Hi, we're bidding for a framework contract with the regional mapping agency, and I need you to design the aircraft for it: an electric, twin-boom fixed-wing survey drone that takes off and lands vertically. Their two-person crews map river valleys and power-line corridors from farm tracks and rough grass, so there is never a runway. Plan on 100 aircraft a year.

It has to carry up to 6 kg of payload. The usual fit is their laser scanner (2.6 kg, 24 V at 60 W, 119 x 145 x 104 mm over its lugs, four M4 holes on 70 x 132 mm) plus a 0.45 kg mapping camera with a lens 50 mm across. The scanner must see at least 60 degrees to each side of straight down. Take-off mass should be 25 kg with that fit, and 29 kg is the absolute ceiling. They survey at about 20 m/s and want an hour and a quarter on the line per charge, on top of take-off and landing. Their chargers are for 44.4 V lithium packs. Count on 3 g in gusts and firm landings.

The tender tests field handling, so take these literally. Span can be up to 4.6 m, but nothing longer than 1.8 m goes in the van. Rigging and battery changes need no tools, and it must be impossible to rig a boom on the wrong side. It stands on its own feet, and no propeller may reach level ground, wherever it happens to stop. Expect -10 to 40 °C, wet grass and light rain. Last one: a fault in one battery or one motor must not take the autopilot down with it.

## Design

## What the brief turns into

Everything is sized at 29 kg, or 285 N.

- **Hover:** 71 N a rotor if there are four.
- **Gust:** 3 g is 853 N of lift. With 1.1 m² of wing, each outer panel carries about 228 N, centred 0.56 m outside its root.
- **Landing:** at 3 g a rear leg takes about 260 N. With half of that as drag, its root sees 130 N x 0.118 m = 15 N m.
- **Transport:** a 4.15 m wing has to part at least twice.

## Lifting and cruising are different jobs

| Choice | Taken | Weighed against it | What settles it |
|---|---|---|---|
| Cruise thrust | Separate 16 x 10 inch pusher | Tilting the front lift rotors | A 7.9 inch pitch at 6,300 rpm advances 0.201 x 105 = 21 m/s, so it hardly pulls at 20 m/s. The pusher advances 34 m/s at 8,000 rpm |
| Lift propellers | Four of 24 inch | Four of 18 inch | Ideal hover power is 2.8 kW against 3.8 kW |
| Batteries | One in a keel under each boom | Both in the pod | In the pod, 7.4 kg would add 72 N x 1.376 m / 4 = 25 N m to the spar at 1 g |
| Wing joints | Sliding tubes with sprung plungers | Bolted plates | Bolts need a tool |
| Skins | Formed sheet on foam | Carbon sandwich | Sandwich is lighter, but every shell must be laid up and cured. Formed sheet suits 100 a year and costs mass, so much that the check below reverses the choice |

The rotors stand 1,376 mm apart across the aircraft and 888 mm along it. Their discs overlap the wing's edges by only about 20 mm, so little of the downwash lands on it.

The motors drive directly. About 38 N of thrust per N m is my estimate. With the centre of gravity some 12 mm ahead of the rotors' middle, a front rotor carries 73 N and needs about 1.9 N m. A motor with a 23 mm stator is rated at 1.7 N m steady, which hover would exceed. The stator is therefore 30 mm long, for 1.7 x 30 / 23 = 2.2 N m steady, and the four motors weigh 0.4 kg more. The current limit keeps their peak at 3 N m. At peak, four rotors give about 460 N, or 1.6 times the weight.

With an assumed lift-to-drag ratio of 16, cruise takes 18 N, or 360 W of useful power and about 600 W at the shaft. The pusher motor's steady rating is 0.9 N m x 838 rad/s = 750 W. It covers 600 W only above 600 / 0.9 = 667 rad/s, or 6,370 rpm, so the shaft's speed in cruise has to be measured.

## A spar that comes apart

A 32 mm carbon tube runs through the centre wing and both booms. A 30 mm joiner from each outer wing slides 247 mm into it. At 3 g the joiner bends with 228 N x 0.56 m = 128 N m. On 13,400 mm⁴ that is 143 MPa. The main spar sees about 136 N m beside the pod once the weight of the booms and outer wings is deducted, or 196 MPa. Woven carbon takes roughly 500 MPa in compression, a factor of about 2.5 on the higher one; the tubes' data sheet must confirm it.

In the outer wing, two blocks 224 mm apart pass the bending from the joiner to a bent aluminium channel. The channel reaches about 90 MPa at the outer block, against a yield near 190 MPa.

Pins set each joint's angle, and a plunger drops into a neck in each pin. Inner pins are 14 mm and outer ones 12 mm, so a boom on the wrong side stops before its electrical plug meets. The longest piece is an outer wing with its joiner, at 1,593 mm.

Only the pod ribs are bonded to the spar. Over 550 mm, ASA moves about 1.5 mm in 30 K and carbon hardly moves, so the other centre-wing ribs slide.

## Booms, tail and controls

Two aluminium channels form each boom's backbone. A rear rotor at peak puts 115 N x 0.47 m = 54 N m on them, about 50 MPa at the spar hole.

The tail bridges the booms. Its two spigots go home first; then each union nut is tightened by hand. An O-ring under each nut's lip brakes it.

Four ailerons and four ruddervators each have their own servo. At 34 m/s an inner aileron needs roughly 0.2 N m. The linkage is a parallelogram with 16 mm arms, so the servo sees the same torque. It gives 0.4 N m steady and 1.2 N m peak.

## Keeping the pusher out of the grass

The thrust line stands 232 mm above the ground and the blade radius is 203 mm, which leaves 29 mm under an upright blade. Legs 30 mm shorter would rely on stopping the blades level before every landing, and a failed stop could break them. The controller still parks them level, to keep them out of grass.

## Two packs, two feeds

Each 18 Ah pack feeds its own boom's rotors and that side's servos. A trunk from each reaches the pod through an ideal diode. Each pack also has a separate 2 A feed to its own 5 V converter for the autopilot, apart from the cruise drive and its fuse.

Each wing joint has one connector that mates as the joint slides home; the inner ones pass trunk, feed and signals. Inside the wing, leads run in grooves in the foam. Tail leads run inside the tubes.

## Making a hundred a year

| Pieces | Material | Process and what it asks |
|---|---|---|
| Wing, pod, boom and tail skins, belly cover | ASA | Vacuum formed in halves, trimmed; no undercuts |
| Keel skins | ASA | Laser-cut, bent hot |
| Wing cores | Rigid foam | Routed from both sides; slots save mass |
| Other covers, surfaces, legs, tail centre | PA12 | Sintered; hollow parts need powder holes |
| Ribs away from the wing joints, webs, deck | Plywood | Laser-cut, slotted together |
| Ribs at the wing joints, rear frame, firewall | Aluminium 6061-T6 | Laser-cut |
| Wing spars, longerons, trays | Aluminium 5052-H32 | Laser-cut, two bends |
| Motor mounts, heat sinks | Aluminium 6061-T6 | Milled |
| Boom fittings | Aluminium 7075-T6 | Milled |
| Tail sockets, spigots, nuts | Aluminium 6061-T6 | Turned |
| Locating pins | Stainless steel 303 | Turned |
| Main spar, joiners, tail spars | Carbon fibre | Bought tube |

Motors, controllers, servos, packs, connectors and plungers are bought.

## Building and opening it

Pod ribs, deck and frames go on the spar first, then most of the wiring, the lower skin, the payload, the cores and the upper skin. Each boom is wired before its shells close. Wings and tail follow, and propellers come last.

In the field, a squeeze on two latches frees a bow and the pack slides forward. For service, a keel skin drops off after the legs and lays the boom board open. The autopilot is under the top hatch.

## Check against the brief

| Target | Verdict |
|---|---|
| 6 kg payload | Missed: about 5 kg within 29 kg; with the usual fit at 25 kg, 3 + 4 = 7 kg would be possible |
| 25 kg with usual fit | Missed: estimated 27 kg, to be weighed; formed skins and foam are the cause. Two 22 Ah packs, at 9 kg, would add another 9 x 4 / 22 = 1.6 kg; carbon sandwich skins, with glass instead round the satellite antennas and the radio's aerial, which carbon would shield, must save the 2 kg and what the changes below add, at the cost of lay-up |
| 29 kg ceiling | To be weighed: by that estimate the usual fit stays 2 kg below it |
| 20 m/s | To be tested: the lift coefficient is 285 / (245 x 1.1) = 1.06 at 29 kg, close to stall in turns; heavy flights should go faster, and all turns at 23 m/s and no more than 30° of bank, for 1.06 x (20 / 23)² / cos 30° = 0.93; at 40 °C thinner air raises the two to 1.15 and 1.00, which must be held against a measured stall |
| 75 minutes | To be tested: 1,600 Wh x 0.8, less 320 Wh of hover, leaves 960 Wh; at about 760 W that gives 1.26 h at 29 kg, too close until the drag is measured, 960 / (760 - 600 x 2 / 29) = 1.34 h at 27 kg, and 960 / (760 - 600 x 4 / 29) = 1.42 h at 25 kg |
| Scanner and camera fit, chargers | Met: matching M4 holes, 24 V at 2.8 A (67 W), 44.4 V packs |
| Scanner view | Met: about 70° each side |
| Span, longest piece | Met: 4.15 m and 1.59 m |
| No tools, no wrong side | Met: plungers, union nuts and latches work by hand; a 14 mm pin can't enter a 12 mm hole |
| Own feet | Met: the centre of gravity lies about 318 mm behind the front feet and 207 mm ahead of the rear ones |
| Propeller clearance | Met: 29 mm, an estimated 26 mm with sag; the disc touches at 15° nose up |
| 3 g | Spars calculated; bonds and legs to be tested |
| Heat, cold and rain | To be tested; motors and cooling slots are open, and the boards behind the slots need a coating that isn't in the model yet. The packs' capacity at -10 °C, on which the 75 minutes depend, and the lift motors' heat at 40 °C must be measured before release |
| Autopilot supply | Met: two separate feeds; to be tested with a shorted lift drive once either pack feeds all rotors |

One weak spot remains. Losing a pack or even one lift motor in hover loses the aircraft; in cruise a lost pack takes one side's servos and the vertical landing. Either pack must be able to feed all rotors and servos, with 2 x 54 = 108 A in hover at 29 kg, through heavier trunks and joint contacts and with the diodes rearranged, as they now let no power out to the other boom. Each lift drive then needs its own fuse, lest a short drag down both packs and the autopilot, and a controller that doesn't brake into the pack, as the diodes would block it. Against a lost motor, the ground station must refuse to take off or land inside a clear circle round the crew, its radius to be worked out from hover height and wind.

The model that follows has neither the sandwich skins nor the shared supply yet: the skins' lay-up and their bonds to ribs and spars, and the supply's cables, contacts, fuses and diodes, have still to be worked out. The release waits for both, for the boards' coating, for the measurements at -10 and 40 °C and for a new sum of mass and balance, on which the skins' tools depend; the circle and the limits for turns must be programmed before the first flight.

design.py (build123d, millimetres) builds the pieces and their assembly, and ends with product, the parts list, where each made piece names the folder of its shop programs. Its other words: bodies: what moves as one, the first standing still; joins: how the copies of a body hold; joints: a tree, each at 0 in the pose drawn; loops: pins that close a linkage; order: each copy with the way it comes from, and how far; show: about six seconds of the product at work; yearly: how many are made in a year; spec: the ratings, loads, sizes and flows of such a product; drives: what moves each axis; tools: tool points with their payload; balances: it walks, flies, swims or balances; harnesses: wires and cables with their ends, holds and runs, cut to length. Part 1 of 5:

FILE: design.py
"""Twin-boom VTOL survey aircraft: four lift rotors, a pusher, eight control surfaces and a laser scanner.

X runs aft from the boom noses, Y to the right wing, Z up from the base line. "hand" is -1 for the left side and 1 for
the right; "face" is 1 for an upper surface and -1 for a lower one. Skins and ribs keep the stations of the lines plan.
The legs reach under the base line; the assembly, its joints and its wiring stand on the ground, at z = 0.
"""
import math
from bisect import bisect
from functools import cache

from build123d import *


HANDS = (-1, 1)
ON_BASE = (Align.CENTER, Align.CENTER, Align.MIN)
UNDER_TOP = (Align.CENTER, Align.CENTER, Align.MAX)

# ---- Lines plan
SPAN = 4150
GROUND_Z = -60                      # under the base line, and clear of the pusher's disc
WING_Z = 210                        # chord plane
AXIS_Z = 215                        # booms, main spar and tail tubes
BOOM_Y = 688
WING_FOIL = (0.15, 0.02)            # thickness and camber
TAIL_FOIL = (0.14, 0)
EDGE = 0.6                          # half of a trailing edge

# ---- Walls and joints, here formed ASA, in the wings on foam cores
POD_SKIN, BELLY_SKIN, WING_SKIN, BOOM_SKIN, KEEL_SKIN = 1.4, 1.35, 0.95, 1.15, 1.2
PRINT_WALL = 1.2
PLY, THIN_PLY = 3, 2
SHEET, SPAR_SHEET, PLATE, THICK_PLATE = 0.91, 1.21, 2.28, 3.04
BEND_R = 1.3
BOND = 0.08                         # glue line
RELIEF = 1.0                        # more room for glue where a formed wall is steep
SEAM = 0.4                          # round a cover
WIRE_GROOVE, GROOVE_Z, CORE_END = 12, 218.5, 0.88      # in the cores' undersides; share of the chord at which a core ends
CORE_BRIDGE, CORE_R, THROUGH = 15, 6, 260             # end webs, corners and top of the slots that lighten the cores

# ---- Pod and centre wing: y, nose x, tail x, seam z, belly z, back z, share of the pod's section in the wing's
POD_ROWS = [
    (0, 127, 856, 172, 118, 282, 1),
    (18, 129, 849, 172, 119, 281, 1),
    (34, 133, 828, 173, 120, 280, 1),
    (48, 138, 803, 174, 122, 278, 1),
    (62, 144, 781, 176, 125, 275, 1),
    (84, 160, 759, 181, 131, 270, 1),
    (110, 185, 740, 189, 141, 264, 0.9),
    (140, 219, 722, 198, 156, 257, 0.65),
    (168, 254, 708, 204, 171, 251, 0.35),
    (196, 281, 695, 208, 182, 247, 0.12),
    (226, 298, 684, 210, 187, 245, 0),
    (260, 307, 678, 210, 189, 244.5, 0),
    (312, 313, 676, 210, 189.5, 244, 0),
    (330, 315, 676, 210, 189.6, 243.8, 0)]
POD_STEP, BLEND_Y = 12, 312         # sections of the blend; the wing is straight beyond it
ROOT_ROW = (644, 352, 675, 210, 192, 240, 0)
ROOT_Y = ROOT_ROW[0]
POD_CREST = {1: (410, 2.1, 2.0, 0.75), -1: (470, 2.6, 3.0, 0.55)}      # x; fullness ahead and behind; run-out
POD_END_X, THRUST_Z = 801, 172

# ---- Outer wing: y, leading edge x, trailing edge x
WING_ROOT, WING_END = (732, 362, 674), (2020, 584, 720)
TIP_ROWS = [(2020, 584, 1), (2031, 588, 0.98), (2042, 595, 0.95), (2053, 606, 0.88), (2064, 623, 0.74), (SPAN / 2, 662, 0.4)]      # y, nose x, fullness
LENS_X, LENS_Y = 640, 2034
LAMP_AT = (622, LENS_Y - 1, WING_Z + 1.5)
SPAR_CHORD, SPAR_FLANGES = 0.27, (16, 10)      # flanges at root and tip
WING_RIB_Y = 985
HINGE_RIB_Y = (1376, 1646, 1932)
AILERON_LINK_Y = (1498, 1775)
HINGE_CHORD = 0.72

# ---- Tail
TAIL_X, TAIL_CHORD, TAIL_SLOPE = 1306, 142, 27.5
TAIL_KNEE_Y = 118
PANEL_ROOT, PANEL_HALF = 29, 293    # from the tube's axis to the skin; half the skin's length
TAIL_LINK_Y = (-PANEL_HALF / 2, PANEL_HALF / 2)
TAIL_SPAR_X, TAIL_SPAR_D, TAIL_WIRE_X = 1324, 10, 1364
TAIL_SOCKET, TAIL_CAPS, TAIL_CAP_T = 26, (1315, 1353), 3     # in the centre piece: the spars' depth, and the caps of its own spar
TAIL_Z = AXIS_Z + (BOOM_Y - TAIL_KNEE_Y) * math.tan(math.radians(TAIL_SLOPE))
TUBE_D, TUBE_WALL, TUBE_END_X, CONE_LENGTH = 28.575, 1, 1444, 31
BEACON_AT, BEACON_D = (1373, -59), 32

# ---- Control surfaces, from the hinge line
HINGE_D, LIP_X, WEB_X = 2, -4.5, {"wing": -13, "tail": -9}
LINK, ARM, ROD_D, ROD_BEND, ROD_Y, ROD_LEG = 54, 16, 2, 4, 5.4, 9.2       # arm, rod and horn make a parallelogram
HORN_T, FAIRING_HALF, ROD_CHAMFER = 2.5, 8, 0.3
PIVOT_BORE = 2.05                   # horn and both end walls, drilled and gauged to H11 for stock 2 mm wire
END_FLOAT = 1.1                     # at each end of a surface, for the nylon's scatter and its growth with heat
SERVO_X, SERVO_Y, SERVO_T = (-62, -32), (4.5, 38.5), 10       # thin wing servo
SERVO_LUGS = [(-65.5, 14), (-28.5, 14)]
COVER_X, COVER_Y = (-74, -20), (-15, 43)
COVER_SCREWS = [(x, y) for x in (-70, -24) for y in (-11, 39)]

# ---- Booms
BOOM_HALF, BOOM_RISE, BOOM_DRAFT = 43, 26, 3
BOOM_CORNER = {1: 12, -1: 4}
NOSE_X, TAPER_X, NECK_X, NECK_R = 56, (945, 1140), 1169, 15
FLOOR_Z, ROOF_Z = AXIS_Z - BOOM_RISE, AXIS_Z + BOOM_RISE
ROTOR_X = (75, 963)
LONGERON_X, LONGERON_Y, LONGERON_FLANGE = (115, 923), 27, 8
LONGERON_H = 2 * (BOOM_RISE - BOOM_SKIN - BOND)
STRINGER_X, STRINGER_H, STRINGER_T = (835, 1033), 28, 1.52        # carry the tail past the rear motor
NECK_TUBE_X, NECK_TUBE_D = (1001, 1137), 22
FORMER_X = (345, 800)
SHAFT_X = (400, 690)                # opening from the boom into its keel
SINK_SIZE, SINK_R, FIN_SLOTS, FIN_PITCH, FIN_T, FIN_H, SINK_BASE = (74, 66), 12, 12, 4.6, 1.2, 6.5, 2.5
FRONT_SINK_X, SINK_RAIL = 240, (56, 7.4, 7)      # on the roof, in the front rotor's wash
STRIP_X, STRIP_SIZE = ((60, 472), (620, 942)), (10, 1.2)      # join the shells inside their seam

# ---- Keels and legs
KEEL_HALF, KEEL_Z, KEEL_R, KEEL_TOP = 40, 58, 5, FLOOR_Z - 0.1
LEG_X, LEG_SCREWS, FOOT_Y, FOOT_H = (189, 714), [(0, -10), (0, 10)], 24.5, 3
LEG_SEAT_Z, SILL_Z, FOOT_Z = KEEL_Z - 11, KEEL_Z + KEEL_SKIN + BOND, GROUND_Z + FOOT_H
LEG_POCKET, LEG_POCKET_TAPER = 70, 3      # lightens each prong
KEEL_LAP = 12                       # of skin and of cap on a keel frame
KEEL_X = (LEG_X[0] - KEEL_LAP, LEG_X[1] + KEEL_LAP)
KEEL_SCREW_Y = 15
FLANK_SCREWS = [(x, 180) for x in LEG_X]      # x and z; hold the keel skin
LATCH_Z, LATCH_W, LATCH_T, LATCH_HEAD = 179.5, 12, 3.5, ((174, 182), 15)      # spring arms that hold the bow
LATCH_BUTTON, LATCH_CATCH = ((109, 37.2), (125, 38)), 2.4                     # x and y of its flush face; depth in the bow's wall
BOW_ROWS = [(2, 59, 88, 2.5, 1), (38, 79, 83, 28, 3), (104, 122, 68, 37, 5), (KEEL_X[0] - 14, KEEL_X[0] - 14, KEEL_Z, KEEL_HALF, KEEL_R)]      # top x, bottom x and z, half width, corner
STERN_ROWS = [(740, KEEL_HALF, KEEL_Z, KEEL_R), (768, 38.5, 68, 11), (796, 34.5, 81, 16), (824, 29, 95, 18), (852, 21.5, 113, 15), (880, 13, 139, 10), (908, 4.5, 178, 3.5)]
INTAKE, OUTLET = ((98, 160), (156, 172)), ((768, 172), (822, 158))       # slots in the inner flank
GAUGE_Z, BUTTON_X, GAUGE_X, KEEL_VENT_X = 171, 471, (497, 540), (600, 643)      # in the outer flank, between the rotors' discs
PACK_X, PACK_SIZE, PACK_Z = 140, (320, 66, 98), 72
PAD_SIZE, PAD_SQUEEZE = (6, 30, 18), 2                   # foam behind the pack
PACK_PLAY, FELT_SIZE, FELT_Y = 1, (24, 14, 1.5), 20      # above the pack and to its stops
TRAY_X, TRAY_HALF, TRAY_H = (166, 720), 34.5, 15
HOOP_X = (325, 448)

# ---- Wing joints
SPAR_X, SPAR_D, JOINER_D, JOINER_IN = 497, 32, 30, 250
SPAR_FLOAT, SLEEVE_D, BUSH_D, BUSH_L = 3, 34, 37, 16      # only the pod ribs are bonded to the spar: with heat the wing slides along it
PIN_D = {"inner": 14, "outer": 12}                        # a boom on the wrong side stops before its plug meets
PIN_DX, PIN_L, PIN_STUD, PIN_NECK, PIN_NOSE, PIN_SLOT = 108, 23, 11, (5.8, 5.3), 30, 0.6
LOCK_Z, LOCK_BOSS, LOCK_SPACER = 7, (20, 28, 13.8), 11
PLUNGER_D, PLUNGER_THREAD, PLUNGER_PIN, PLUNGER_HEX, PLUNGER_KNOB = 10, 17, 5, (13, 6), (21, 20)      # index plunger M10 x 1
FITTING_H, FITTING_BASE, SOCKET_SEAT = BOOM_Y - ROOT_Y - LONGERON_Y, 2.5, 9
DSUB_DX, DSUB_PITCH, DSUB_WINDOW = 58, 47.04, (41, 12)      # D-sub shell B, IEC 60807
FITTING_SCREWS = [(24, -13), (24, 13), (94, 0)]

# ---- Tail joint
SOCKET_D, SHANK, COLLAR_L, UNION_D, UNION_PITCH, SOCKET_L = 36, 62, 11, 36, 1.5, 26
COLLAR_CHAMFER, THREAD_CHAMFER = 0.4, 1                  # at both ends of each, where the hand turns the nut
SPIGOT_D, SPIGOT_L, SPIGOT_FLANGE, SPIGOT_LAND, SPIGOT_SHANK = 20, 42, (34, 3), 30, 44
NUT_D, NUT_L, NUT_LIP, NUT_TRAVEL, FERRULE_D, FERRULE_L = 40, 17, 3, 11.5, 32, 8
RING_D, RING_CORD, RING_GROOVE = 27, 1.5, (27.8, 2)      # O-ring that brakes the union nut
PLUG_D, PLUG_L, PLUG_FLANGE, PLUG_KEY = 14, 17, (17, 1.5), (2, 7.8)      # the keyway's width and reach
JOINT_X = NECK_X + SOCKET_L
TUBE_X = JOINT_X + SPIGOT_FLANGE[1] + NUT_LIP + NUT_TRAVEL
DOWEL, DOWEL_X = (3, 6), (NECK_X - 24, TUBE_X + 4)       # upright; clock the socket in its boom and the spigot in its tube

# ---- Drives
LIFT_MOTOR, CRUISE_MOTOR = (70, 56, 40), (50, 60, 30)       # diameter, length, circle of four M4
MOTOR_Z, CRUISE_X = 222, 748
PROP_CIRCLE, PILOT_D, HUB_H = 23, 10, 12                    # four M3
LIFT_PROP, PUSHER = (609.6, 201, 58), (406.4, 254, 36)      # 24 x 7.9 and 16 x 10 inch; widest chord
ROTOR_ANGLES, ROTOR_HANDS = (-27, -36, -29, 43), (-1, 1, 1, -1)      # left front, left rear, right front, right rear
MOUNT_X, MOUNT_T, CHEEK_W, CHEEK_H, POST_H = (-28, 84), 4, 6, 12, 25
MOUNT_HALF = LONGERON_Y - SHEET
MOUNT_SCREW_X, POSTS = (50, 76), [(x, y) for x in (-22, 22) for y in (-23, 23)]
ESC_SIZE, ESC_SCREWS = (66, 36, 14), [(-24, 0), (24, 0)]
SPINNER_D, SPINNER_L, BACKPLATE_T, SPINNER_SCREW = 77, 93, 4, 28

# ---- Inside the pod
POD_RIB_Y, CENTRE_RIB_Y = 92, (235, 315)
TRUNK_X = (541.5, 572)              # ways of the signal and the power leads
BAY_HALF = POD_RIB_Y - PLY / 2
FRONT_FRAME_X, STANDOFF_L, STANDOFF_PITCH = 378, 40, (62, 24)
REAR_FRAME_X = CRUISE_X - THICK_PLATE - STANDOFF_L
REAR_WEB_X = 625
DECK_X, DECK_Z, DECK_TAB_X, TAB = (200, FRONT_FRAME_X - PLY / 2), 165, 300, 30
FRONT_TAB_Z, REAR_TAB_Z = 205, 186
CRADLE_X, CRADLE_Z, BRACKET_Z, DAMPER, DAMPER_SEAT = (406, 641), 196, 211, 15, 4.5
DAMPERS = [(x, y) for y in (-79, 79) for x in (462, 630)]
SCANNER_X, SCANNER_HALF = (522, 641), 60
SCANNER_SCREWS = [(x, y) for x in (535, 605) for y in (-66, 66)]
CAMERA_SCREWS = [(x, y) for x in (-25, 25) for y in (-25, 25)]
ANTENNA_AT, SHELF_Z = (410, sum(CENTRE_RIB_Y[:2]) / 2), 211
RADIO_AT, RECEIVER_Z, UNIT_PITCH = (300, 26), 228, 44
AIRSPEED_AT = (285, 196)
SWITCH_AT, SWITCH_D, SWITCH_BOSS = (396, 0, 282.5), 12, (20, 5)

# ---- The pod's covers (corners of the right half, corner radius, screws) and openings
TOP_HATCH = ([(195, 62), (364, 78)], 24,
             [(204, 0), (355, 0), *((x, hand * y) for x, y in ((209, 49), (280, 61), (350, 63)) for hand in HANDS)])
GASKET, GASKET_INSET, GASKET_GROOVE = (3, 1.5), 1.5, 1      # foam tape under the top hatch
NOSE_COVER = ([(185, 77), (351, 77)], 12, [(x, y) for x in (192, 344) for y in (-69, 69)])
BELLY_COVER = ([(391, 108), (470, 132), (655, 132)], 10,
               [(397, 0), (649, 0), *((x, hand * y) for x, y in ((398, 103), (478, 126), (568, 126)) for hand in HANDS)])
BELLY_SPLIT_X = 523
LEDGE, FLANGE, FRAME_T = 10.5, 5, 2
CAMERA_X, LENS_D, WELL, WELL_Z, WELL_WALL, OPENING_R = 438, 50, 66, 131, 2.5, 5.5
CAMERA_H = CRADLE_Z - THICK_PLATE - WELL_Z
WINDOW = [(586, 110), (637, 99)]
GLASS, GLASS_LAP, GLASS_Z, GLASS_TILT = 2, 4.5, 125.7, 3      # the tilt throws the panes' echo past the scanner
FACET_Y, FACET_ANGLE = 24, 17
EYE_X, EYE_Y, EYE_D, FINDER_Z = 367, 13.5, 19, 122
VENT_AT, VENT_SIZE, HOOD_H = (676, 68), (20, 52), 12
INLET = ((152, 43), (162, 67))
AERIAL = ((692, 101), (738, 67))
PITOT_X, PITOT_Y, PITOT_Z, PITOT_D, MAST_X = 123, 99, 132, 6, (207, 253)
PORT_X = (220, 230)

# ---- Boards: middle, size, screw pitch, and each socket's place
BOARD_T, BOARD_LIFT, GEL_H = 1.6, 10, 15
BOOM_BOARD = ((575, 0, 82), (190, 62), (180, 52))
POWER_BOARD = ((331, 0, DECK_Z + BOARD_LIFT), (76, 160), (66, 150))
FLIGHT_BOARD = ((247, 0, DECK_Z + GEL_H), (76, 110), (66, 100))
BOOM_SOCKETS = {"J1": (-86, 0), "J2": (-54, 0), "J3": (64, 0), "J4": (2, 0), "J5": (-72, 25), "J6": (54, 24),
                "J7": (-34, 0), "J8": (-16, 0), "J9": (44, 0), "J10": (-32, -22), "J11": (-32, 22)}
POWER_SOCKETS = {"J1": (-6, -52), "J2": (-6, 52), "J3": (18, -52), "J4": (22, 54), "J5": (-31, 0), "J6": (-28, -58), "J7": (-28, 58)}
FLIGHT_SOCKETS = {"J1": (8, -46), "J2": (8, 46), "J3": (31, 0), "J4": (31, -34), "J5": (31, -18), "J6": (-31, 24),
                  "J7": (-31, -18), "J8": (31, 36), "J9": (31, 20), "J10": (19, 12)}


# ================================================================ Surfaces

def faired(rows, at):
    """The row at any station, on curves that pass through the given rows and never overshoot them."""
    def rate(i, j):
        i = min(max(i, 0), len(rows) - 2)
        return (rows[i + 1][j] - rows[i][j]) / (rows[i + 1][0] - rows[i][0])

    def slope(i, j):
        p, q = rate(i - 1, j), rate(i, j)
        return 2 * p * q / (p + q) if p * q > 0 and i else 0

    k = min(max(bisect([r[0] for r in rows], at) - 1, 0), len(rows) - 2)
    h = rows[k + 1][0] - rows[k][0]
    t = (at - rows[k][0]) / h
    return [(1 + 2 * t) * (1 - t) ** 2 * rows[k][j] + t * (1 - t) ** 2 * h * slope(k, j)
            + t * t * (3 - 2 * t) * rows[k + 1][j] + t * t * (t - 1) * h * slope(k + 1, j) for j in range(1, len(rows[0]))]


def between(a, b, at):
    """The row at any station on the straight line through two rows."""
    return [u + (v - u) * (at - a[0]) / (b[0] - a[0]) for u, v in zip(a[1:], b[1:])]


def stations(start, end, steps):
    return [start + (end - start) * k / steps for k in range(steps + 1)]


def foil(s, face, thickness, camber):
    """Height of a four-digit aerofoil off its chord, at the share s of it."""
    half = 5 * thickness * (0.2969 * s ** 0.5 - 0.126 * s - 0.3516 * s ** 2 + 0.2843 * s ** 3 - 0.1036 * s ** 4)
    return half + face * camber * 5.5 * s * (1 - s) * (1 - 0.6 * s)


def centre(s, y, face):
    """Surface of the pod, which flows into the centre wing."""
    row = faired(POD_ROWS, min(abs(y), BLEND_Y))
    nose, end, seam, belly, back, pod = row if abs(y) <= BLEND_Y else between((BLEND_Y, *row), ROOT_ROW, abs(y))
    crest, ahead, behind, run_out = POD_CREST[face]
    x = nose + s * (end - nose)
    if x < crest:
        full = abs(1 - ((crest - x) / (crest - nose)) ** ahead) ** 0.55
    else:
        full = abs(1 - ((x - crest) / (end - crest)) ** behind) ** run_out
    shape = pod * full + (1 - pod) * foil(s, face, *WING_FOIL) / foil(0.3, face, *WING_FOIL)
    return Vector(x, y, seam + ((back if face > 0 else belly) - seam) * shape + face * EDGE * s * s)


def wing(s, y, face):
    """Surface of the right outer wing."""
    nose, end = between(WING_ROOT, WING_END, y)
    return Vector(nose + s * (end - nose), y, WING_Z + face * ((end - nose) * foil(s, face, *WING_FOIL) + EDGE * s * s))


def tip(s, y, face):
    """Surface of the right wing tip."""
    (nose, full), end = faired(TIP_ROWS, y), wing(1, y, face).X
    return Vector(nose + s * (end - nose), y, WING_Z + face * (full * (end - nose) * foil(s, face, *WING_FOIL) + EDGE * s * s))


def tail(s, y, face):
    """Surface of a tail panel, laid level about its middle."""
    return Vector(TAIL_X + s * TAIL_CHORD, y, face * (TAIL_CHORD * foil(s, face, *TAIL_FOIL) + EDGE * s * s))


def under(form, turn, y, face, depth, relief=0.0):
    """The point at a depth under a surface; turn runs from 0 at the nose to 1 at the trailing edge."""
    def at(t, station):
        t = min(max(t, 0), 1)
        return form(0.46 * (1 - math.cos(math.pi * t)) + 0.08 * t * t, station, face)

    normal = (at(turn + 0.001, y) - at(turn - 0.001, y)).cross(at(turn, y + 0.5) - at(turn, y - 0.5)).normalized() * face
    depth += relief * min(max(0.97 - abs(normal.Z), 0) * 4, 1)
    return at(turn, y) - Vector(normal.X, 0, normal.Z) * depth / (1 - normal.Y ** 2)


@cache
def contour(form, y, face, depth=0.0, rim=0.0, relief=0.0):
    """Points of one face of a section at a depth under the surface, as far as it stands rim off the seam."""
    if y < 0:
        return [Vector(p.X, y, p.Z) for p in contour(form, -y, face, depth, rim, relief)]
    seam, ends = form(0, y, face).Z, []
    for out in (0, 1):
        inside = 0.5
        for _ in range(20):
            mid = (out + inside) / 2
            out, inside = (out, mid) if face * (under(form, mid, y, face, depth, relief).Z - seam) > rim else (mid, inside)
        ends.append(out)
    return [under(form, ends[0] + (ends[1] - ends[0]) * k / 24, y, face, depth, relief) for k in range(25)]


def spot(form, x, y, face, depth=0.0):
    """The plane that touches a surface over (x, y), looking outward."""
    def at(u, v):
        nose, end = form(0, v, face).X, form(1, v, face).X
        return form((u - nose) / (end - nose), v, face)

    along = at(x + 0.5, y) - at(x - 0.5, y)
    return Plane(at(x, y), along, along.cross(at(x, y + 0.5) - at(x, y - 0.5)) * face).offset(-depth)


def curve(points):
    return Edge.make_spline(points, parameters=list(range(len(points))))


def lines(*points):
    return [Edge.make_line(a, b) for a, b in zip(points, points[1:])]


def skin_section(form, y, face, wall):
    outer, inner = contour(form, y, face, 0, BOND), contour(form, y, face, wall, BOND)
    heel = Vector(outer[-1].X, y, inner[-1].Z)
    return Wire([curve(outer), *lines(outer[-1], heel, inner[-1]), curve(inner[::-1]), *lines(inner[0], outer[0])])


def full_section(form, y, depth=0.0, relief=0.0):
    upper, lower = (contour(form, y, face, depth, 0.6 if depth > 0 else BOND, relief) for face in (1, -1))
    return Wire([curve(upper), *lines(upper[-1], lower[-1]), curve(lower[::-1]), *lines(lower[0], upper[0])])


def across(section, end):
    """A loft over the whole centre section, from -end to end."""
    blend = [section(y) for y in range(-BLEND_Y, BLEND_Y + 1, POD_STEP)]
    wings = Solid.make_loft([section(-end), blend[0]], True), Solid.make_loft([blend[-1], section(end)], True)
    return Solid.make_loft(blend).fuse(*wings, glue=True)


def panel(form, y0, y1, depth=0.0, relief=0.0):
    """A stretch of wing or tail, solid up to a depth under its surface."""
    return Solid.make_loft([full_section(form, y, depth, relief) for y in (y0, y1)], True)


@cache
def pod_body(face, depth):
    """The pod's back or belly, solid up to a depth under its surface."""
    def section(y):
        points, z = contour(centre, y, face, depth, 1), WING_Z - face * 70
        return Wire([curve(points), *lines(points[-1], (points[-1].X, y, z), (points[0].X, y, z), points[0])])

    return Solid.make_loft([section(y) for y in range(-BLEND_Y, BLEND_Y + 1, POD_STEP)])


def column(sketch, face):
    """An outline seen from above or below, drawn out through that face of the pod."""
    return Compound([Solid.extrude(Pos(0, 0, WING_Z - face * 35) * f, (0, 0, face * 140)) for f in sketch.faces()])


def pod_layer(sketch, face, outer, inner):
    """What lies between two depths under the pod's surface, within an outline."""
    return (column(sketch, face).solid() & pod_body(face, outer)) - pod_body(face, inner)


def symmetric(corners, radius, grow=0.0):
    """A rounded outline from the corners of its right half."""
    with BuildSketch() as outline:
        Polygon(*((x, -y) for x, y in corners), *corners[::-1], align=None)
        fillet(outline.vertices(), radius)
        if grow:
            offset(amount=grow)
    return outline.sketch


def slot(a, b, width):
    with BuildSketch() as outline:
        SlotCenterPoint(((a[0] + b[0]) / 2, (a[1] + b[1]) / 2), b, width)
    return outline.sketch


def patch(xs, ys, radius=0.0):
    """A rectangle between two x and two y."""
    with BuildSketch() as outline:
        with Locations((sum(xs) / 2, sum(ys) / 2)):
            Rectangle(abs(xs[1] - xs[0]), abs(ys[1] - ys[0]))
        if radius:
            fillet(outline.vertices(), radius)
    return outline.sketch


def block(xs, ys, zs):
    return Solid.make_box(*(abs(b - a) for a, b in (xs, ys, zs)), Plane((min(xs), min(ys), min(zs))))


def wider(span, by):
    return span[0] - by, span[1] + by


def about(middle, size):
    return middle - size / 2, middle + size / 2


def arch(foot, crown, half, radius, draft=0):
    """A closed section across Y, 2 x half wide at its foot (x, z), with rounded corners at its crown (x, z)."""
    rise, lean = Vector(crown[0] - foot[0], 0, crown[1] - foot[1]), math.radians(draft)
    high = rise.length - radius
    wide = half - high * math.tan(lean) - radius / math.cos(lean)
    side = [(half, 0), *((wide + radius * math.cos(t), high + radius * math.sin(t)) for t in (lean, lean / 2 + math.pi / 4, math.pi / 2))]
    a, b = ([Vector(foot[0], hand * y, foot[1]) + rise.normalized() * v for y, v in side] for hand in HANDS)
    return Wire([*lines(a[0], a[1]), Edge.make_three_point_arc(*a[1:]), *lines(a[3], b[3]),
                 Edge.make_three_point_arc(*b[:0:-1]), *lines(b[1], b[0], a[0])])


def boom_body(face, wall=0.0, foot=BOND, end=NECK_X - 0.2):
    """The upper or lower half of a boom: wedge nose, box, taper and round neck."""
    def ease(x, start):
        t = min(max((x - start) / (TAPER_X[1] - start), 0), 1)
        return t * t * (3 - 2 * t)

    def section(x, half, rise, corner, slope=0.0, rake=0.0):
        half -= wall * math.hypot(1, slope) + foot * math.tan(math.radians(BOOM_DRAFT))
        return arch((x + rake * foot, AXIS_Z + face * foot), (x + rake * rise, AXIS_Z + face * (rise - wall)), half, corner - wall, BOOM_DRAFT)

    def aft(x):
        narrow, low = ease(x, TAPER_X[0]), ease(x, ROTOR_X[1] + 42)
        return section(x, BOOM_HALF + (NECK_R - BOOM_HALF) * narrow, BOOM_RISE + (NECK_R - BOOM_RISE) * low,
                       BOOM_CORNER[face] + (NECK_R - 0.6 - BOOM_CORNER[face]) * low)

    wedge = (BOOM_HALF - 5) / NOSE_X
    stem = section(wall, 5 + wall * wedge, 12 if face > 0 else BOOM_RISE, 3, wedge, 0.1)
    taper = [aft(x) for x in range(TAPER_X[0], TAPER_X[1] + 1, 15)]
    front, neck = Solid.make_loft([stem, aft(NOSE_X), taper[0]], True), Solid.make_loft([taper[-1], aft(end)], True)
    return front.fuse(Solid.make_loft(taper), neck, glue=True)


def channel(height, flange, thickness):
    """Section of a bent channel: the back of its web on the Y axis, its flanges toward -X."""
    with BuildSketch() as section:
        Rectangle(flange, height, align=(Align.MAX, Align.CENTER))
        fillet(section.vertices().group_by(Axis.X)[-1], BEND_R + thickness)
        with Locations((-thickness, 0)):
            RectangleRounded(2 * flange, height - 2 * thickness, BEND_R, align=(Align.MAX, Align.CENTER), mode=Mode.SUBTRACT)
    return section.sketch


def core(form, wall, outline, pockets):
    """Rigid foam, bonded to both skins with a tough, elastic adhesive; each pocket (outline, z) is cut from below."""
    box = outline.bounding_box()
    with BuildPart() as foam:
        add(panel(form, box.min.Y, box.max.Y, wall + BOND, RELIEF))
        extrude(outline, amount=300, dir=(0, 0, 1), mode=Mode.INTERSECT)
        for pocket, z in pockets:
            extrude(pocket, amount=z, dir=(0, 0, 1), mode=Mode.SUBTRACT)
    return foam.part


def bay(form, ys, front, rear, radius=0.0):
    """An outline between two stations; front and rear are each a share of the chord and a distance behind it."""
    with BuildSketch() as outline:
        Polygon(*((form(s, y, 1).X + behind, y) for (s, behind), way in ((rear, 1), (front, -1)) for y in ys[::way]), align=None)
        if radius:
            fillet(outline.vertices(), radius)
    return outline.sketch


def other_hand(part):
    with BuildPart() as image:
        add(part.mirror(Plane.XZ))
    return image.part


# ================================================================ Frames of reference

def handed(plane, hand):
    """A plane of the right side, or its twin on the left."""
    def image(v):
        return Vector(v.X, hand * v.Y, v.Z)

    return Plane(image(plane.origin), image(plane.x_dir), image(plane.z_dir))


def camber(form, s, y):
    return (form(s, y, 1) + form(s, y, -1)) / 2


def hinge(form, y):
    """Y along the hinge line, X aft."""
    along = camber(form, HINGE_CHORD, y + 1) - camber(form, HINGE_CHORD, y)
    aft = along.cross(Vector(0, 0, 1))
    return Plane(camber(form, HINGE_CHORD, y), aft, aft.cross(along))


def spar_line(y, flange):
    """Middle and height of the outer wing's spar, whose flanges lie against both skins."""
    x = camber(wing, SPAR_CHORD, y).X
    top, bottom = (face * min(face * spot(wing, u, y, face, WING_SKIN + BOND).origin.Z for u in (x - 2, x - flange)) for face in (1, -1))
    return Vector(x, y, (top + bottom) / 2), top - bottom


SPAR_ENDS = [spar_line(y, flange) for y, flange in zip((WING_ROOT[0] + THICK_PLATE + BOND, WING_END[0] - 12), SPAR_FLANGES)]
SPAR_RUN = SPAR_ENDS[1][0] - SPAR_ENDS[0][0]
SPAR_PLANE = Plane(SPAR_ENDS[0][0], SPAR_RUN.cross(Vector(0, 0, 1)), SPAR_RUN)
SEAT = POD_SKIN + BOND              # depth of the ledge under a cover


# ================================================================ Pod and centre wing

@cache
def pod_openings(face):
    with BuildSketch() as openings:
        if face > 0:
            add(symmetric(*TOP_HATCH[:2], SEAM))
            with Locations(SWITCH_AT[:2]):
                Circle(SWITCH_BOSS[0] / 2 + 0.2)
        else:
            add([symmetric(*cover[:2], SEAM) for cover in (NOSE_COVER, BELLY_COVER)])
            for hand in HANDS:
                add(slot(*((x, hand * y) for x, y in INLET), 13))
                with Locations((VENT_AT[0], hand * VENT_AT[1])):
                    RectangleRounded(*VENT_SIZE, 7)
                with Locations((EYE_X, hand * EYE_Y)):
                    Circle(EYE_D / 2 + 0.5)
            add(slot(*AERIAL, 10.4))
            add(slot(*((x, PITOT_Y) for x in PORT_X), 7))
    return openings.sketch


def centre_skin(face):
    with BuildPart() as skin:
        add(across(lambda y: skin_section(centre, y, face, POD_SKIN), ROOT_Y - 0.2))
        split(bisect_by=Plane.YZ.offset(POD_END_X), keep=Keep.BOTTOM)
        add(column(pod_openings(face), face), mode=Mode.SUBTRACT)
    return skin.part


def make_centre_upper_skin():
    return centre_skin(1)


def make_centre_lower_skin():
    return centre_skin(-1)


def cover_seats(cover, face, depth=0.0):
    return [spot(centre, x, y, face, depth).location for x, y in cover[2]]


def pod_cover(cover, face, wall=SEAT - 0.03):
    with BuildPart() as lid:
        add(pod_layer(symmetric(*cover[:2]), face, 0, wall))
        with Locations(*cover_seats(cover, face)):
            Cylinder(1.7, 8, mode=Mode.SUBTRACT)
    return lid.part


def cover_frame(cover, face, thickness=FRAME_T):
    """Bonded inside an opening: a ledge for the cover, with bosses for its inserts."""
    with BuildPart() as frame:
        add(pod_layer(symmetric(*cover[:2], FLANGE) - symmetric(cover[0], max(cover[1], LEDGE + 3), -LEDGE), face, SEAT, SEAT + thickness))
        with Locations(*cover_seats(cover, face, SEAT + 1)):
            Cylinder(4, 5, align=UNDER_TOP)
            Cylinder(2, 14, mode=Mode.SUBTRACT)
    return frame.part


def make_top_hatch():
    return pod_cover(TOP_HATCH, 1)


def gasket_way(room=0.0):
    return symmetric(*TOP_HATCH[:2], room - GASKET_INSET) - symmetric(*TOP_HATCH[:2], -GASKET_INSET - GASKET[0] - room)


def make_top_hatch_frame():
    with BuildPart() as frame:
        add(cover_frame(TOP_HATCH, 1, FRAME_T + GASKET_GROOVE))
        add(pod_layer(gasket_way(0.3), 1, 0, SEAT + GASKET_GROOVE), mode=Mode.SUBTRACT)
    return frame.part


def make_hatch_gasket():
    """As it lies in its groove before the hatch squeezes it by a third."""
    with BuildPart() as gasket:
        add(pod_layer(gasket_way(), 1, SEAT + GASKET_GROOVE - GASKET[1], SEAT + GASKET_GROOVE))
    return gasket.part


def make_nose_cover():
    return pod_cover(NOSE_COVER, -1)


def make_nose_cover_frame():
    return cover_frame(NOSE_COVER, -1)


@cache
def belly_openings():
    with BuildSketch() as openings:
        add(symmetric(WINDOW, OPENING_R))
        with Locations((CAMERA_X, 0)):
            RectangleRounded(WELL, WELL, OPENING_R)
    return openings.sketch


def make_belly_cover():
    with BuildPart() as cover:
        add(pod_cover(BELLY_COVER, -1, BELLY_SKIN))
        add(column(belly_openings(), -1), mode=Mode.SUBTRACT)
    return cover.part


def make_camera_well():
    """Bonded behind the belly cover's square opening."""
    with BuildPart() as well:
        with BuildSketch(Plane((CAMERA_X, 0, WELL_Z + PRINT_WALL))):
            RectangleRounded(WELL + 2 * WELL_WALL, WELL + 2 * WELL_WALL, OPENING_R + WELL_WALL)
            Circle(LENS_D / 2 + 1.5, mode=Mode.SUBTRACT)
        extrude(amount=-25)
        add(pod_body(-1, SEAT), mode=Mode.INTERSECT)
        with BuildSketch(Plane((CAMERA_X, 0, WELL_Z))):
            RectangleRounded(WELL, WELL, OPENING_R)
        extrude(amount=-25, mode=Mode.SUBTRACT)
    return well.part


def belly_frame(way):
    with BuildPart() as half:
        add(cover_frame(BELLY_COVER, -1))
        split(bisect_by=Plane((BELLY_SPLIT_X + way * BOND, 0, 0), z_dir=(way, 0, 0)))
    return half.part


def make_front_belly_frame():
    return belly_frame(-1)


def make_rear_belly_frame():
    return belly_frame(1)


@cache
def make_right_vent_hood():
    """Over an air outlet, open toward the cruise controller, so that spray from below stays out."""
    xs, ys = (about(middle, size) for middle, size in zip(VENT_AT, VENT_SIZE))
    with BuildPart() as hood:
        add(pod_layer(patch(wider(xs, 2), wider(ys, 2), 9), -1, SEAT, HOOD_H))
        add(column(patch(xs, (ys[0] - 20, ys[1]), 7), -1).solid() - pod_body(-1, HOOD_H - PRINT_WALL), mode=Mode.SUBTRACT)
    return hood.part


def make_left_vent_hood():
    return other_hand(make_right_vent_hood())


WINDOW_X = tuple(x for x, y in WINDOW)
WINDOW_SEAT = Pos(sum(WINDOW_X) / 2, 0, GLASS_Z) * Rot(0, -GLASS_TILT, 0)
PANE_X = about(0.6, WINDOW_X[1] - WINDOW_X[0] + 2 * GLASS_LAP)      # set aft, as the tilt leans the side panes ahead


def make_window_frame():
    """Bonded behind the belly cover: a rebate with three flat seats, so that the panes meet edge to edge without a bar in the beam."""
    def above(height):
        slope = math.radians(FACET_ANGLE)
        fold = FACET_Y + (GLASS / 2 - height) * math.tan(slope / 2)
        half = [(fold, height), (fold + 120, height + 120 * math.tan(slope)), (fold + 120, 150)]
        with BuildPart() as room:
            with BuildSketch(Plane(WINDOW_SEAT * Plane.YZ.location)):
                Polygon(*half, *((-y, z) for y, z in half[::-1]), align=None)
            extrude(amount=60, both=True)
        return room.part

    with BuildPart() as frame:
        add(column(symmetric(WINDOW, OPENING_R, GLASS_LAP + 2.4) - symmetric(WINDOW, OPENING_R), -1).solid() & pod_body(-1, SEAT))
        add(above(GLASS / 2), mode=Mode.SUBTRACT)
        add(above(-GLASS / 2 - BOND) & column(symmetric(WINDOW, OPENING_R, GLASS_LAP + 1), -1).solid(), mode=Mode.SUBTRACT)
    return frame.part


def make_scanner_window():
    with BuildPart() as pane:
        extrude(patch(PANE_X, about(0, 2 * FACET_Y)), amount=GLASS / 2, both=True)
    return pane.part


@cache
def make_side_window():
    with BuildPart() as pane:
        with BuildSketch() as outline:
            ends = [(x, (y + GLASS_LAP - FACET_Y) / math.cos(math.radians(FACET_ANGLE))) for x, (_, y) in zip(PANE_X, WINDOW)]
            Polygon(*((x, BOND) for x in PANE_X), *ends[::-1], align=None)
            fillet(outline.vertices().sort_by(Axis.Y)[2:], OPENING_R + GLASS_LAP)
        extrude(amount=GLASS / 2, both=True)
    return pane.part


def aerial_seat():
    middle = spot(centre, *(sum(v) / 2 for v in zip(*AERIAL)), -1, 7)
    along = spot(centre, *AERIAL[1], -1).origin - spot(centre, *AERIAL[0], -1).origin
    return Plane(middle.origin, along - middle.z_dir * along.dot(middle.z_dir), -middle.z_dir)


def make_aerial_cover():
    """A strip that lets the data link through the skin and carries its aerial."""
    with BuildPart() as pad:
        with BuildSketch(aerial_seat()):
            SlotOverall(50, 7)
        extrude(amount=-9)
        add(pod_body(-1, SEAT + POD_SKIN), mode=Mode.INTERSECT)
    with BuildPart() as cover:
        add(pod_layer(slot(*AERIAL, 16), -1, SEAT + BOND, SEAT + FRAME_T))
        add(pod_layer(slot(*AERIAL, 10), -1, -1.5, SEAT + POD_SKIN))
        add(pad.part)
    return cover.part


def make_pitot_mast():
    with BuildPart() as mast:
        for z, length, width in ((PITOT_Z, 30, 9), (PITOT_Z + 36, MAST_X[1] - MAST_X[0] + 14, 17)):
            with BuildSketch(Plane((MAST_X[0] + length / 2 + (PITOT_Z - z) / 9 + 2, PITOT_Y, z))):
                Ellipse(length / 2, width / 2)
        loft()
        add(pod_body(-1, -BOND), mode=Mode.SUBTRACT)
        with Locations((MAST_X[0], PITOT_Y, PITOT_Z)):
            Cylinder(PITOT_D / 2 + 0.05, 90, rotation=(0, 90, 0), mode=Mode.SUBTRACT)
        add(column(slot(*((x, PITOT_Y) for x in PORT_X), 4), -1), mode=Mode.SUBTRACT)
    return mast.part


def rib_outline(form, y, wall):
    """The room between two skins at a station, with x and z as the sketch's axes."""
    return Face(Plane.XZ.offset(-y).to_local_coords(full_section(form, y, wall + BOND, RELIEF)))


@cache
def make_pod_rib():
    """One of the two long ribs that carry deck, frames and payload on the spar."""
    with BuildPart() as rib:
        with BuildSketch(Plane.XZ):
            add(rib_outline(centre, POD_RIB_Y + PLY / 2, POD_SKIN))
            add(patch((DECK_X[0], REAR_FRAME_X + 14), (100, 300)), mode=Mode.INTERSECT)
            add(patch((FRONT_FRAME_X + 4, POD_END_X), (100, 167), 10), mode=Mode.SUBTRACT)      # over the belly cover
            add([patch(xs, zs, 8) for xs, zs in (((232, 275), (180, 226)), ((290, 362), (178, 248)), ((392, 442), (182, 254)),
                                                 ((528, 612), (182, 234)), ((648, 690), (177, 208)))], mode=Mode.SUBTRACT)
            with Locations((SPAR_X, AXIS_Z)):
                Circle(SPAR_D / 2 + BOND, mode=Mode.SUBTRACT)
            with Locations((DECK_TAB_X, DECK_Z - PLY / 2)):
                Rectangle(TAB + 0.2, PLY + 0.2, mode=Mode.SUBTRACT)
            with Locations((FRONT_FRAME_X, FRONT_TAB_Z), (REAR_FRAME_X - PLY / 2, REAR_TAB_Z)):
                Rectangle(PLY + 0.2, TAB - 5.8, mode=Mode.SUBTRACT)
            with Locations(*((x, BRACKET_Z + 2) for x, y in DAMPERS[:2])):
                Rectangle(16.2, 4.2, mode=Mode.SUBTRACT)
        extrude(amount=PLY / 2, both=True)
    return rib.part


def centre_rib(y):
    with BuildPart() as rib:
        with BuildSketch(Plane.XZ):
            add(rib_outline(centre, y + PLY / 2, POD_SKIN))
            with Locations((SPAR_X, AXIS_Z)):
                Circle(SPAR_D / 2 + BOND, mode=Mode.SUBTRACT)
            add(slot((536, AXIS_Z), (580, AXIS_Z - 1), 18), mode=Mode.SUBTRACT)      # cable way
            add(patch(about(REAR_WEB_X, THIN_PLY + 0.2), (WING_Z + 3, 260)), mode=Mode.SUBTRACT)
            add(slot((365, 225), (455, 226), 16), mode=Mode.SUBTRACT)
            with Locations((ANTENNA_AT[0], SHELF_Z - PLY / 2)):
                Rectangle(TAB + 0.2, PLY + 0.2, mode=Mode.SUBTRACT)
        extrude(amount=PLY / 2, both=True)
    return rib.part


@cache
def make_centre_rib_a():
    return centre_rib(CENTRE_RIB_Y[0])


@cache
def make_centre_rib_b():
    return centre_rib(CENTRE_RIB_Y[1])


CENTRE_CORE_Y = (CENTRE_RIB_Y[1] + PLY / 2 + 0.1, ROOT_Y - THICK_PLATE - BUSH_L - 12)


@cache
def centre_bay():
    """From the nose to the rear web, grooved for the spar and the leads, and slotted so that the skins span 55 at most."""
    ys = wider(CENTRE_CORE_Y, 10)
    grooves = [(patch(about(SPAR_X, SPAR_D + 1), ys), AXIS_Z + SPAR_D / 2 + 0.2), *((patch(about(x, 18), ys), AXIS_Z + 5) for x in TRUNK_X)]
    slots = [(patch(xs, wider(CENTRE_CORE_Y, -CORE_BRIDGE), CORE_R), THROUGH) for xs in ((368, 413), (425, 470), (529, 584))]
    return centre, POD_SKIN, bay(centre, CENTRE_CORE_Y, (0, -1), (1, 0)) & patch((0, REAR_WEB_X - THIN_PLY / 2 - 0.1), ys), grooves + slots


@cache
def make_right_centre_core():
    return core(*centre_bay())


def make_left_centre_core():
    return other_hand(make_right_centre_core())


@cache
def make_spar_bush():
    """Its flange is bonded to a rib, whose load it spreads along the spar."""
    with BuildPart() as bush:
        with BuildSketch():
            SlotOverall(BUSH_D + 20, BUSH_D)
        extrude(amount=2.5)
        Cylinder(BUSH_D / 2, BUSH_L, align=ON_BASE)
        Hole(SPAR_D / 2 + 0.1)
        chamfer(bush.edges(Select.LAST).filter_by(GeomType.CIRCLE), 0.5)
    return bush.part


@cache
def make_centre_web():
    ends = (CENTRE_RIB_Y[0] - 10, ROOT_Y - THICK_PLATE)
    with BuildPart() as web:
        with BuildSketch(Plane.YZ):
            Polygon(*((y, spot(centre, REAR_WEB_X + THIN_PLY / 2, max(y, BLEND_Y), face, SEAT).origin.Z)
                      for face in (-1, 1) for y in ends[::-face]), align=None)
            add([patch(about(y, PLY + 0.2), (180, WING_Z + 3)) for y in CENTRE_RIB_Y], mode=Mode.SUBTRACT)
        extrude(amount=THIN_PLY / 2, both=True)
    return web.part


def root_rib(form, y, wall, tube_d, window):
    """The plate at a wing joint: tube, locating pin and plug. A boom fitting spaces tube and pin while their bond cures."""
    with BuildPart() as rib:
        with BuildSketch(Plane.XZ):
            add(rib_outline(form, y, wall))
            add(slot(*window), mode=Mode.SUBTRACT)
            with Locations((SPAR_X, AXIS_Z)):
                Circle(tube_d / 2 + BOND, mode=Mode.SUBTRACT)
                with Locations((PIN_DX, 0)):
                    Circle(2.55, mode=Mode.SUBTRACT)
                with Locations((DSUB_DX, 0)):
                    RectangleRounded(*DSUB_WINDOW, 3, mode=Mode.SUBTRACT)
                    with GridLocations(DSUB_PITCH, 0, 2, 1):
                        Circle(1.5, mode=Mode.SUBTRACT)
        extrude(amount=THICK_PLATE / 2, both=True)
    return rib.part


@cache
def make_centre_end_rib():
    return root_rib(centre, ROOT_Y, POD_SKIN, SPAR_D + 0.6, ((395, AXIS_Z - 1), (460, AXIS_Z + 1), 24))


@cache
def make_antenna_shelf():
    span = CENTRE_RIB_Y[1] - CENTRE_RIB_Y[0]
    with BuildPart() as shelf:
        with BuildSketch():
            Rectangle(56, span - PLY)
            Rectangle(TAB, span + PLY)
            with GridLocations(UNIT_PITCH, 0, 2, 1):
                Circle(1.7, mode=Mode.SUBTRACT)
        extrude(amount=-PLY)
    return shelf.part


def board_holes(board):
    (x, y, z), size, (long, wide) = board
    return [(x + i * long / 2, y + j * wide / 2) for i in HANDS for j in HANDS]


def make_deck():
    with BuildPart() as deck:
        with BuildSketch(Plane.XY.offset(DECK_Z)):
            add(patch(DECK_X, about(0, 2 * BAY_HALF), 4))
            add(patch(about(DECK_TAB_X, TAB), about(0, 2 * POD_RIB_Y + PLY)))
            add(patch((208, 262), (-38, 38), 8), mode=Mode.SUBTRACT)
            add(patch((290, 356), (-62, -8), 8), mode=Mode.SUBTRACT)
            with Locations(*board_holes(POWER_BOARD), *board_holes(FLIGHT_BOARD), *((RADIO_AT[0] + i * UNIT_PITCH / 2, RADIO_AT[1]) for i in HANDS)):
                Circle(1.7, mode=Mode.SUBTRACT)
        extrude(amount=-PLY)
    return deck.part


def frame_outline(x, tab_z):
    """The pod's section between the long ribs, with a tab into each."""
    stations = [BAY_HALF * k / 4 for k in range(-4, 5)]
    top, bottom = ([(y, spot(centre, x, y, face).origin.Z - face * (POD_SKIN + 1.2)) for y in stations] for face in (1, -1))
    with BuildSketch() as outline:
        with BuildLine():
            Spline(*bottom)
            Line(bottom[-1], top[-1])
            Spline(*top[::-1])
            Line(top[0], bottom[0])
        make_face()
        with Locations((0, tab_z)):
            Rectangle(2 * POD_RIB_Y + PLY, TAB - 6)
    return outline.sketch


def make_front_frame():
    with BuildPart() as frame:
        with BuildSketch(Plane.YZ.offset(FRONT_FRAME_X)):
            add(frame_outline(FRONT_FRAME_X - PLY / 2, FRONT_TAB_Z))
            add([patch((hand * 36, hand * 78), (152, 254), 10) for hand in HANDS], mode=Mode.SUBTRACT)
            add(patch((-24, 24), (172, 212), 8), mode=Mode.SUBTRACT)
            with Locations((0, RECEIVER_Z), (0, FINDER_Z + 32)), GridLocations(UNIT_PITCH, 0, 2, 1):
                Circle(1.7, mode=Mode.SUBTRACT)
        extrude(amount=PLY / 2, both=True)
    return frame.part

def make_rear_frame():
    """Carries the cruise motor, and cools its controller."""
    with BuildPart() as frame:
        with BuildSketch(Plane.YZ.offset(REAR_FRAME_X)):
            add(frame_outline(REAR_FRAME_X, REAR_TAB_Z))
            add(patch((60, 110), (120, 168), 8), mode=Mode.SUBTRACT)      # over the aerial
            add([patch(ys, zs, 8) for ys, zs in (((-82, -40), (156, 208)), ((40, 80), (176, 208)), ((-30, 30), (206, 226)))], mode=Mode.SUBTRACT)
            with Locations((0, THRUST_Z)):
                with GridLocations(*STANDOFF_PITCH, 2, 2):
                    Circle(2.25, mode=Mode.SUBTRACT)
                with Locations(*((y, x) for x, y in ESC_SCREWS)):
                    Circle(1.7, mode=Mode.SUBTRACT)
        extrude(amount=-THICK_PLATE)
    return frame.part


def make_firewall():
    """Its screws stand beside the motor, and both come out through the pod's open tail."""
    with BuildPart() as plate:
        with BuildSketch():
            RectangleRounded(*(pitch + 11 for pitch in STANDOFF_PITCH), 5.5)
            Circle(8, mode=Mode.SUBTRACT)
            with GridLocations(*STANDOFF_PITCH, 2, 2):
                Circle(2.25, mode=Mode.SUBTRACT)
            with PolarLocations(CRUISE_MOTOR[2] / 2, 4, 45):
                Circle(2.25, mode=Mode.SUBTRACT)
        extrude(amount=-THICK_PLATE)
    return plate.part


@cache
def make_damper_bracket():
    """Tenoned into a long rib, which lies toward +Y."""
    reach = BAY_HALF - DAMPERS[-1][1]
    with BuildPart() as bracket:
        with BuildSketch(Plane.YZ):
            Polygon((-8, 0), (reach, 0), (reach, 16), (-8, DAMPER_SEAT), align=None)
        extrude(amount=DAMPER / 2 + 3.5, both=True)
        add(block(about(0, DAMPER + 2), (-9, reach - 2.5), (DAMPER_SEAT, 20)), mode=Mode.SUBTRACT)
        add(block((-8, 8), (reach, reach + PLY), (0, 4)))
        Cylinder(2.25, 12, mode=Mode.SUBTRACT)
    return bracket.part


STIRRUP_H = BRACKET_Z + DAMPER + 2 * DAMPER_SEAT - CRADLE_Z


@cache
def make_stirrup():
    """Hangs the cradle from a damper's top, so that the rubber is pressed; it closes round the bracket and cannot drop."""
    with BuildPart() as stirrup:
        with BuildSketch(Plane.XZ):
            add(patch((-16, 16), (0, STIRRUP_H), 5))
            add(patch((-13, 13), (9, STIRRUP_H - DAMPER_SEAT), 2.5), mode=Mode.SUBTRACT)
        extrude(amount=6, both=True)
        Hole(2.25)
        Cylinder(2.5, 18, mode=Mode.SUBTRACT)
    return stirrup.part


def make_payload_cradle():
    with BuildPart() as cradle:
        with BuildSketch(Plane.XY.offset(CRADLE_Z)):
            add(symmetric([(CRADLE_X[0], 36), (DAMPERS[0][0] - 8, 87), (CRADLE_X[1], 87)], 5))
            add(patch((SCANNER_X[0] - 38, CRADLE_X[1] + 20), about(0, 2 * SCANNER_HALF + 1), 6), mode=Mode.SUBTRACT)
            with Locations(*DAMPERS, *SCANNER_SCREWS):
                Circle(2.25, mode=Mode.SUBTRACT)
            with Locations((CAMERA_X, 0)):
                Circle(20, mode=Mode.SUBTRACT)
                with Locations(*CAMERA_SCREWS):
                    Circle(2.25, mode=Mode.SUBTRACT)
        extrude(amount=-THICK_PLATE)
    return cradle.part


def make_switch_bracket():
    """Bonded into the upper skin: a flat seat for the arming button's seal, and one for its nut."""
    with BuildSketch() as flange:
        with Locations(SWITCH_AT[:2]):
            Circle(SWITCH_BOSS[0] / 2 + FLANGE)
    with BuildPart() as bracket:
        add(pod_layer(flange.sketch, 1, SEAT, SEAT + FRAME_T))
        with Locations(SWITCH_AT):
            Cylinder(SWITCH_BOSS[0] / 2, SWITCH_BOSS[1], align=UNDER_TOP)
            Hole(SWITCH_D / 2 + 0.1)
    return bracket.part


def pin_profile(d):
    """Half section from the root rib outward: shank, neck for the plunger, and a nose that lifts the plunger as the wing goes home."""
    r, (start, end), neck = d / 2 - 0.03, about(FITTING_H - LOCK_Z, PIN_NECK[1]), PIN_NECK[0] / 2
    return [(r, 0), (r, start), (neck, start), (neck, end), (r, end), (r, PIN_L - (r - 2.5) / math.tan(math.radians(PIN_NOSE))), (2.5, PIN_L)]


def locating_pin(d):
    return turned([(0, -PIN_STUD), (2, -PIN_STUD), (2.5, 0.5 - PIN_STUD), (2.5, 0), *pin_profile(d), (0, PIN_L)])


@cache
def make_inner_locating_pin():
    return locating_pin(PIN_D["inner"])


@cache
def make_outer_locating_pin():
    return locating_pin(PIN_D["outer"])


# ================================================================ Control surfaces and their servo bays
# Each is built about its hinge line, in the plane of its horn; toward is the way along Y to its servo.

def about_hinge(form, y, depth=0.0):
    return hinge(form, y).to_local_coords(panel(form, y - 70, y + 70, depth))


def ahead_of_spar(gap):
    return SPAR_PLANE * block((-60, gap), (-40, 40), (-20, SPAR_RUN.length))


def cover_outline(toward, grow=0.0):
    return patch(wider(COVER_X, grow), [toward * y for y in wider(COVER_Y, grow)], 4 + grow)


def servo_openings(toward):
    """In a lower skin: the bay, and the notch that the horn swings into."""
    return cover_outline(toward, SEAM) + patch((LIP_X - 3, 6), about(0, 7), 2)


def servo_cover_seats(form, y, toward, depth=0.0):
    """Planes of a servo cover's screws, on the wing or tail panel."""
    points = [hinge(form, y).from_local_coords((u, toward * v)) for u, v in COVER_SCREWS]
    return [spot(form, p.X, p.Y, -1, depth) for p in points]


def flap(form, y0, y1, link_y):
    """A hollow control surface with a round nose, a bearing wall at each end, and a middle wall that carries its horn."""
    def section(y, wall):
        axis = camber(form, HINGE_CHORD, y)
        radius = (form(HINGE_CHORD, y, 1) - axis).length - 0.35
        end = camber(form, 1, y) if not wall else axis + (camber(form, 1, y) - axis) * (radius - wall - 0.4) / (radius - EDGE)
        a, nose, b = (axis + Vector(math.cos(t), 0, math.sin(t)) * (radius - wall) for t in map(math.radians, (82, 180, 278)))
        edge = Vector(0, 0, 0.4 if wall else EDGE)
        return Wire([Edge.make_three_point_arc(a, nose, b), *lines(b, end - edge, end + edge, a)])

    def stretch(a, b, wall=0.0):
        return frame.to_local_coords(Solid.make_loft([section(a, wall), section(b, wall)], True))

    frame, (y0, y1) = hinge(form, link_y), wider((y0, y1), -END_FLOAT)
    ends = [frame.to_local_coords(camber(form, HINGE_CHORD, y)).Y for y in (y0, y1)]
    with BuildPart() as surface:
        add(stretch(y0 + 0.5, y1 - 0.5))
        add([stretch(y0 + 3, link_y - 2, 0.85), stretch(link_y + 2, y1 - 3, 0.85)], mode=Mode.SUBTRACT)
        with Locations((0, ends[0] + 1, 0), (0, ends[1] - 1, 0)):
            Cylinder(2.2, 2, rotation=(90, 0, 0))
        with BuildSketch(Plane.XZ):
            Polygon((-2.5, 0), (-2.8, -ARM), (1.7, -ARM - 2.2), (18, -2), (18, 0), align=None)
            with Locations((0, -ARM)):
                Circle(2.9)
                Circle(PIVOT_BORE / 2, mode=Mode.SUBTRACT)
        extrude(amount=HORN_T / 2, both=True)
        Cylinder(HINGE_D / 2 + 0.15, 6, rotation=(90, 0, 0), mode=Mode.SUBTRACT)      # the middle wall clears the rod
        with BuildSketch(Plane.XZ):
            Circle(PIVOT_BORE / 2)
            with Locations((7.5, 0)):
                Circle(2.3)      # lets the powder out
        extrude(amount=y1 - y0, both=True, mode=Mode.SUBTRACT)
    return surface.part


@cache
def servo_frame(form, y, toward):
    """Bonded inside the lower skin: a ledge and four bosses for the cover, and two seats for the servo's lugs."""
    seats = [hinge(form, y).location.inverse() * p.location for p in servo_cover_seats(form, y, toward)]
    with BuildPart() as frame:
        extrude(cover_outline(toward, 3), amount=-20)
        add(about_hinge(form, y, WING_SKIN + 1.6), mode=Mode.SUBTRACT)
        with Locations(*seats):
            Cylinder(2.7, 7, align=UNDER_TOP)
        for x, v in SERVO_LUGS:
            add(block(about(x, 11.5), about(toward * v, 13), (-20, SERVO_T / 2 + 0.8)))
        add(about_hinge(form, y, WING_SKIN + BOND), mode=Mode.INTERSECT)
        add(block(wider(SERVO_X, 0.2), (0, toward * (SERVO_Y[1] + 1)), (-25, 10)), mode=Mode.SUBTRACT)
        add(block((SERVO_X[0] - 4, SERVO_X[1]), (-6, 6), (-25, 10)), mode=Mode.SUBTRACT)
        for x, v in SERVO_LUGS:
            add(block(about(x, 7.4), about(toward * v, 8.4), (-25, 0.75)), mode=Mode.SUBTRACT)
        with Locations(*seats, *(Pos(x, toward * v) for x, v in SERVO_LUGS)):
            Cylinder(0.87, 16, mode=Mode.SUBTRACT)
        if form is wing:
            add(hinge(form, y).to_local_coords(ahead_of_spar(0.3)), mode=Mode.SUBTRACT)
    return frame.part


@cache
def servo_cover(form, y, toward):
    """A flush lid with the fairing over the arm and pushrod."""
    def blister(wall):
        rows = ((COVER_X[0] + 1 + 2 * wall, 3.5, 8), (-LINK - 12 + wall, FAIRING_HALF - 1, ARM + 3),
                (-LINK - 3, FAIRING_HALF, ARM + 5), (LIP_X - 3 + wall, FAIRING_HALF, ARM + 5))
        return Solid.make_loft([arch((x, wall), (x, wall - deep), half - wall, half / 2 - wall) for x, half, deep in rows], True)

    with BuildPart() as lid:
        extrude(cover_outline(toward), amount=-25)
        add(about_hinge(form, y), mode=Mode.INTERSECT)
    with BuildPart() as cover:
        add(blister(0))
        add(about_hinge(form, y, -0.2) & block((COVER_X[1] - 0.5, 0), (-10, 10), (-25, 5)), mode=Mode.SUBTRACT)
        add(lid.part)
        add(about_hinge(form, y, WING_SKIN + 0.05), mode=Mode.SUBTRACT)
        add(blister(0.9), mode=Mode.SUBTRACT)
        with Locations(*(hinge(form, y).location.inverse() * p.location for p in servo_cover_seats(form, y, toward))):
            Cylinder(1.25, 4, mode=Mode.SUBTRACT)
    return cover.part


@cache
def make_pushrod():
    """Both legs point toward +Y, through the servo's arm and the horn."""
    with BuildPart() as rod:
        with BuildLine():
            FilletPolyline((-LINK / 2, ROD_LEG), (-LINK / 2, 0), (LINK / 2, 0), (LINK / 2, ROD_LEG), radius=ROD_BEND)
        with BuildSketch(Plane((-LINK / 2, ROD_LEG, 0), z_dir=(0, 1, 0))):
            Circle(ROD_D / 2)
        sweep()
        chamfer(rod.faces().filter_by(GeomType.PLANE).edges(), ROD_CHAMFER)
    return rod.part


def hinge_rod(length):
    with BuildPart() as rod:
        Cylinder(HINGE_D / 2, length, rotation=(90, 0, 0))
        chamfer(rod.edges().filter_by(GeomType.CIRCLE), 0.3)
    return rod.part


@cache
def make_aileron_hinge_rod():
    return hinge_rod(HINGE_RIB_Y[2] - HINGE_RIB_Y[0] + 10)


@cache
def make_tail_hinge_rod():
    return hinge_rod(2 * PANEL_HALF + 12)


# ================================================================ Outer wings

@cache
def wing_openings(face):
    """The right wing's notch for its ailerons and, below, the servo bays."""
    ends = wider(HINGE_RIB_Y[::2], -PLY / 2)
    lip = [(camber(wing, HINGE_CHORD, y).X + LIP_X, y) for y in ends]
    with BuildSketch() as openings:
        Polygon(*lip[::-1], *((WING_END[2] + 90, y) for y in ends), align=None)
        fillet(openings.vertices(), 1.7)
        for y in AILERON_LINK_Y if face < 0 else ():
            frame = hinge(wing, y)
            add(Plane((frame.origin.X, y, 0), frame.x_dir, (0, 0, 1)) * servo_openings(-1))
    return openings.sketch
